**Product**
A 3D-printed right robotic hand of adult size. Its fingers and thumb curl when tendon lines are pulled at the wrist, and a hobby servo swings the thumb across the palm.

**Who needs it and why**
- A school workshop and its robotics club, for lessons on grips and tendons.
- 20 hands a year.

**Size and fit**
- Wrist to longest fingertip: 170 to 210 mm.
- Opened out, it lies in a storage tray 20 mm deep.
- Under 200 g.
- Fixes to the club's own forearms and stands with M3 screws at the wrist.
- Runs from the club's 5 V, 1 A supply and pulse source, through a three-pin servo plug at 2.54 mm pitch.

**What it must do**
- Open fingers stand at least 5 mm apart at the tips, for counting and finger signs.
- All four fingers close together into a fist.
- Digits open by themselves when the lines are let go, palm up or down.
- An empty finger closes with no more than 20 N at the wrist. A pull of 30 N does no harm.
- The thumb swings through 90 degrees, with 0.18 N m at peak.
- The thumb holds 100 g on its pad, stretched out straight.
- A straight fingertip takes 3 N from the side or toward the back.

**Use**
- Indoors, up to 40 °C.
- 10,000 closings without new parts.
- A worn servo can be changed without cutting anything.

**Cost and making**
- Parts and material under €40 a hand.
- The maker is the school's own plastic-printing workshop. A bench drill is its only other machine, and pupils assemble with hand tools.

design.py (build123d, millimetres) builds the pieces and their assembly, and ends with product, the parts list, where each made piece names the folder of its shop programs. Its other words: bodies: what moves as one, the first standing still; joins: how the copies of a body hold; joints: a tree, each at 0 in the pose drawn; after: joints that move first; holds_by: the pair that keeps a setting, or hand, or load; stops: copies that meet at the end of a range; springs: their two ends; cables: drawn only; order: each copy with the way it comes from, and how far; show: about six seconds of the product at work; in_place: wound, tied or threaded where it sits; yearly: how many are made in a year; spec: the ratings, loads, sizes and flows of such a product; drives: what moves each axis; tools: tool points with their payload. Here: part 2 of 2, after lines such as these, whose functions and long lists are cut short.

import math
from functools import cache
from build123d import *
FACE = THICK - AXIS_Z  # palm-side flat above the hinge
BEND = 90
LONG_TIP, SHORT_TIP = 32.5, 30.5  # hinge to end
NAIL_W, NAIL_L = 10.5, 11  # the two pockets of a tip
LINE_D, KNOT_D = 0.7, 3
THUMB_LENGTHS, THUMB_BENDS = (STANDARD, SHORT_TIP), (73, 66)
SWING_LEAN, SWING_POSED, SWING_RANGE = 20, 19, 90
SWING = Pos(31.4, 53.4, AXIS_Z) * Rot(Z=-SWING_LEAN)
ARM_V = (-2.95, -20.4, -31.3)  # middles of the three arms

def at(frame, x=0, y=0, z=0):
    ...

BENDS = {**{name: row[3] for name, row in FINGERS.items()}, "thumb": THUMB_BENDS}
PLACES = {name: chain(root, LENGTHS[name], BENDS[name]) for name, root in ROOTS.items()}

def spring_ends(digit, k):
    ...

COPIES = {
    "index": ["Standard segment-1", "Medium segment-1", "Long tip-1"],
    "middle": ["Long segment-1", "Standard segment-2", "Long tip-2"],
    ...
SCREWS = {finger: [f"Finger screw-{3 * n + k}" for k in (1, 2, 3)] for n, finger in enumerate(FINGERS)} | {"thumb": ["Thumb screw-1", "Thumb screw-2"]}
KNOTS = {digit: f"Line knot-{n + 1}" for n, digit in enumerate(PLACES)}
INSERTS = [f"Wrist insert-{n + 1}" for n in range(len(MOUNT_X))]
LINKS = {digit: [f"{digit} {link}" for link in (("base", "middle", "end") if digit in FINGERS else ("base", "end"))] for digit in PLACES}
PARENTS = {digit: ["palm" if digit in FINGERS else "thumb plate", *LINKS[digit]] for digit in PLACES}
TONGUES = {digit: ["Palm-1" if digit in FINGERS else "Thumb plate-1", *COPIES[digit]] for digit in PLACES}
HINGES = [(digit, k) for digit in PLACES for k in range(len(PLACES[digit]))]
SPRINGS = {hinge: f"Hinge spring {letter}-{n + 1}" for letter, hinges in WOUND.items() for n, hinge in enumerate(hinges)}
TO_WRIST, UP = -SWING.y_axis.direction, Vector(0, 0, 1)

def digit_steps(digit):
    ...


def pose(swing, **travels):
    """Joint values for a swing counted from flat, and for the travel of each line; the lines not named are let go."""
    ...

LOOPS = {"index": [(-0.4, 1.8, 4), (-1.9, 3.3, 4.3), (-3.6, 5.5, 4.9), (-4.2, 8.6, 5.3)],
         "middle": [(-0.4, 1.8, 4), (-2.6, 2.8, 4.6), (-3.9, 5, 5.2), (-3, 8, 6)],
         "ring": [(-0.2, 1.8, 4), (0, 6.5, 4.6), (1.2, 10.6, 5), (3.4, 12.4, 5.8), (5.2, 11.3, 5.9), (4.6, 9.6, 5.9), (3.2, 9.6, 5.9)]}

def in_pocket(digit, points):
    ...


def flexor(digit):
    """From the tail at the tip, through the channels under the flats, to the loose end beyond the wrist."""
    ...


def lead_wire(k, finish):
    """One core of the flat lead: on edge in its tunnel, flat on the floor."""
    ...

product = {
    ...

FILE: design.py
    "bodies": {
        "palm": ["Palm-1", "Servo case-1", "Swing pin-1", "Pin insert-1", "Pin screw-1", "Ear screw-1", "Servo plug-1", *INSERTS],
        "thumb plate": ["Thumb plate-1", "Servo output-1", "Servo horn-1", "Horn screw-1"],
        **{LINKS[d][k]: [COPIES[d][k], SCREWS[d][k], SPRINGS[d, k], *[KNOTS[d]] * (k == len(LINKS[d]) - 1)] for d, k in HINGES},
    },
    "joins": [[copy, "Palm-1", "press"] for copy in (*INSERTS, "Pin insert-1")],  # pressed in hot
    "joints": [
        # The thumb is straightened for a full swing: curled, it meets the curled little finger at about 80 degrees.
        {"name": "thumb swing", "type": "hinge", "on": "palm", "moves": "thumb plate", "at": at(SWING, 0, ARM_V[1]), "axis": TO_WRIST,
         "range": [-SWING_POSED, SWING_RANGE - SWING_POSED], "after": {link: -bend for link, bend in zip(LINKS["thumb"], THUMB_BENDS)}},
        # Each hinge has its 90 degrees; a whole finger closes until its tip meets the palm. All four fingers close side by side;
        # the index is splayed, and its knuckle stands far enough out to clear the curling middle finger.
        # One line works all hinges of its digit against their springs; each hinge is free to yield to what the hand holds.
        *[{"name": LINKS[d][k], "type": "hinge", "on": PARENTS[d][k], "moves": LINKS[d][k], "at": PLACES[d][k].position, "axis": PLACES[d][k].x_axis.direction,
           "range": [-BENDS[d][k], BEND - BENDS[d][k]], "holds_by": "hand"} for d, k in HINGES],
    ],
    "stops": [{"joint": LINKS[d][k], "at": end - BENDS[d][k], "between": [COPIES[d][k], TONGUES[d][k]]} for d, k in HINGES for end in (0, BEND)],
    "springs": [{"copy": SPRINGS[hinge], **spring_ends(*hinge)} for hinge in HINGES],
    "drives": [{"joint": "thumb swing", "by": ["Servo case-1", "Servo output-1"], "rated": 0.09, "peak": 0.18, "speed": 500, "brake": False}],
    "tools": [{"on": "Thumb tip-1", "at": at(PLACES["thumb"][-1], 0, SHORT_TIP - NAIL_L - 3, FACE), "payload_kg": 0.1}],
    # Supply: one rail, 4.8 to 6 V, 0.7 A at stall, from an outside supply with its own switch and fuse, which are the stop.
    # Thumb swing servo: driver and potentiometer are inside its case; brown is ground, red the rail, orange 1 to 2 ms pulses at 50 Hz, all from the plug.
    "cables": [*[flexor(digit) for digit in PLACES],
               *[{"d": LINE_D, "finish": "clear", "through": in_pocket(digit, loop)} for digit, loop in LOOPS.items()],
               lead_wire(-1, "#4a2414 plastic"), lead_wire(0, "#c8321a plastic"), lead_wire(1, "#f09a1e plastic")],
    "order": [
        {"put": ["Palm-1"]},
        {"put": INSERTS, "from": [0, -1, 0], "travel": 8},
        {"put": ["Pin insert-1"], "from": TO_WRIST, "travel": 14},
        {"group": "servo", "steps": [
            {"put": ["Servo case-1", "Servo output-1"]},
            {"put": ["Servo horn-1"], "from": TO_WRIST, "travel": 8},
            {"put": ["Horn screw-1"], "from": TO_WRIST, "travel": 8}]},
        {"group": "thumb drive", "steps": [
            {"put": ["Thumb plate-1"]},
            {"put": ["@servo"], "from": -TO_WRIST, "travel": 8}]},
        {"put": ["Servo plug-1"], "from": UP, "travel": 10},
        {"put": ["@thumb drive"], "from": UP, "travel": 25},
        {"put": ["Swing pin-1"], "from": TO_WRIST, "travel": 50},
        {"put": ["Pin screw-1"], "from": TO_WRIST, "travel": 18},
        {"put": ["Ear screw-1"], "from": TO_WRIST, "travel": 66},
        *[step for digit in ("middle", "ring", "index", "little", "thumb") for step in digit_steps(digit)],
        *[{"put": [knot], "in_place": "tied"} for knot in KNOTS.values()],
    ],
    "show": [
        {"move": pose(8), "seconds": 1.2},
        {"move": pose(36, index=18, middle=6, ring=4, little=3, thumb=15), "seconds": 1.3},
        {"move": pose(80), "seconds": 1.1},
        {"move": pose(60, index=19, middle=20, ring=21, little=21, thumb=10), "seconds": 1.3},
        {"move": dict.fromkeys(pose(0), 0), "seconds": 1.3},
    ],
    "spec": {
        "grams": 162,
        "volts": 5,
        "mates": [[copy, "M3"] for copy in INSERTS],
        "loads": [{"joint": "thumb swing", "newton_metres": 0.18}, *[{"on": "Long tip-2", "newtons": 3, "way": push} for push in ([0, 0, -1], [1, 0, 0])]],
    },
}
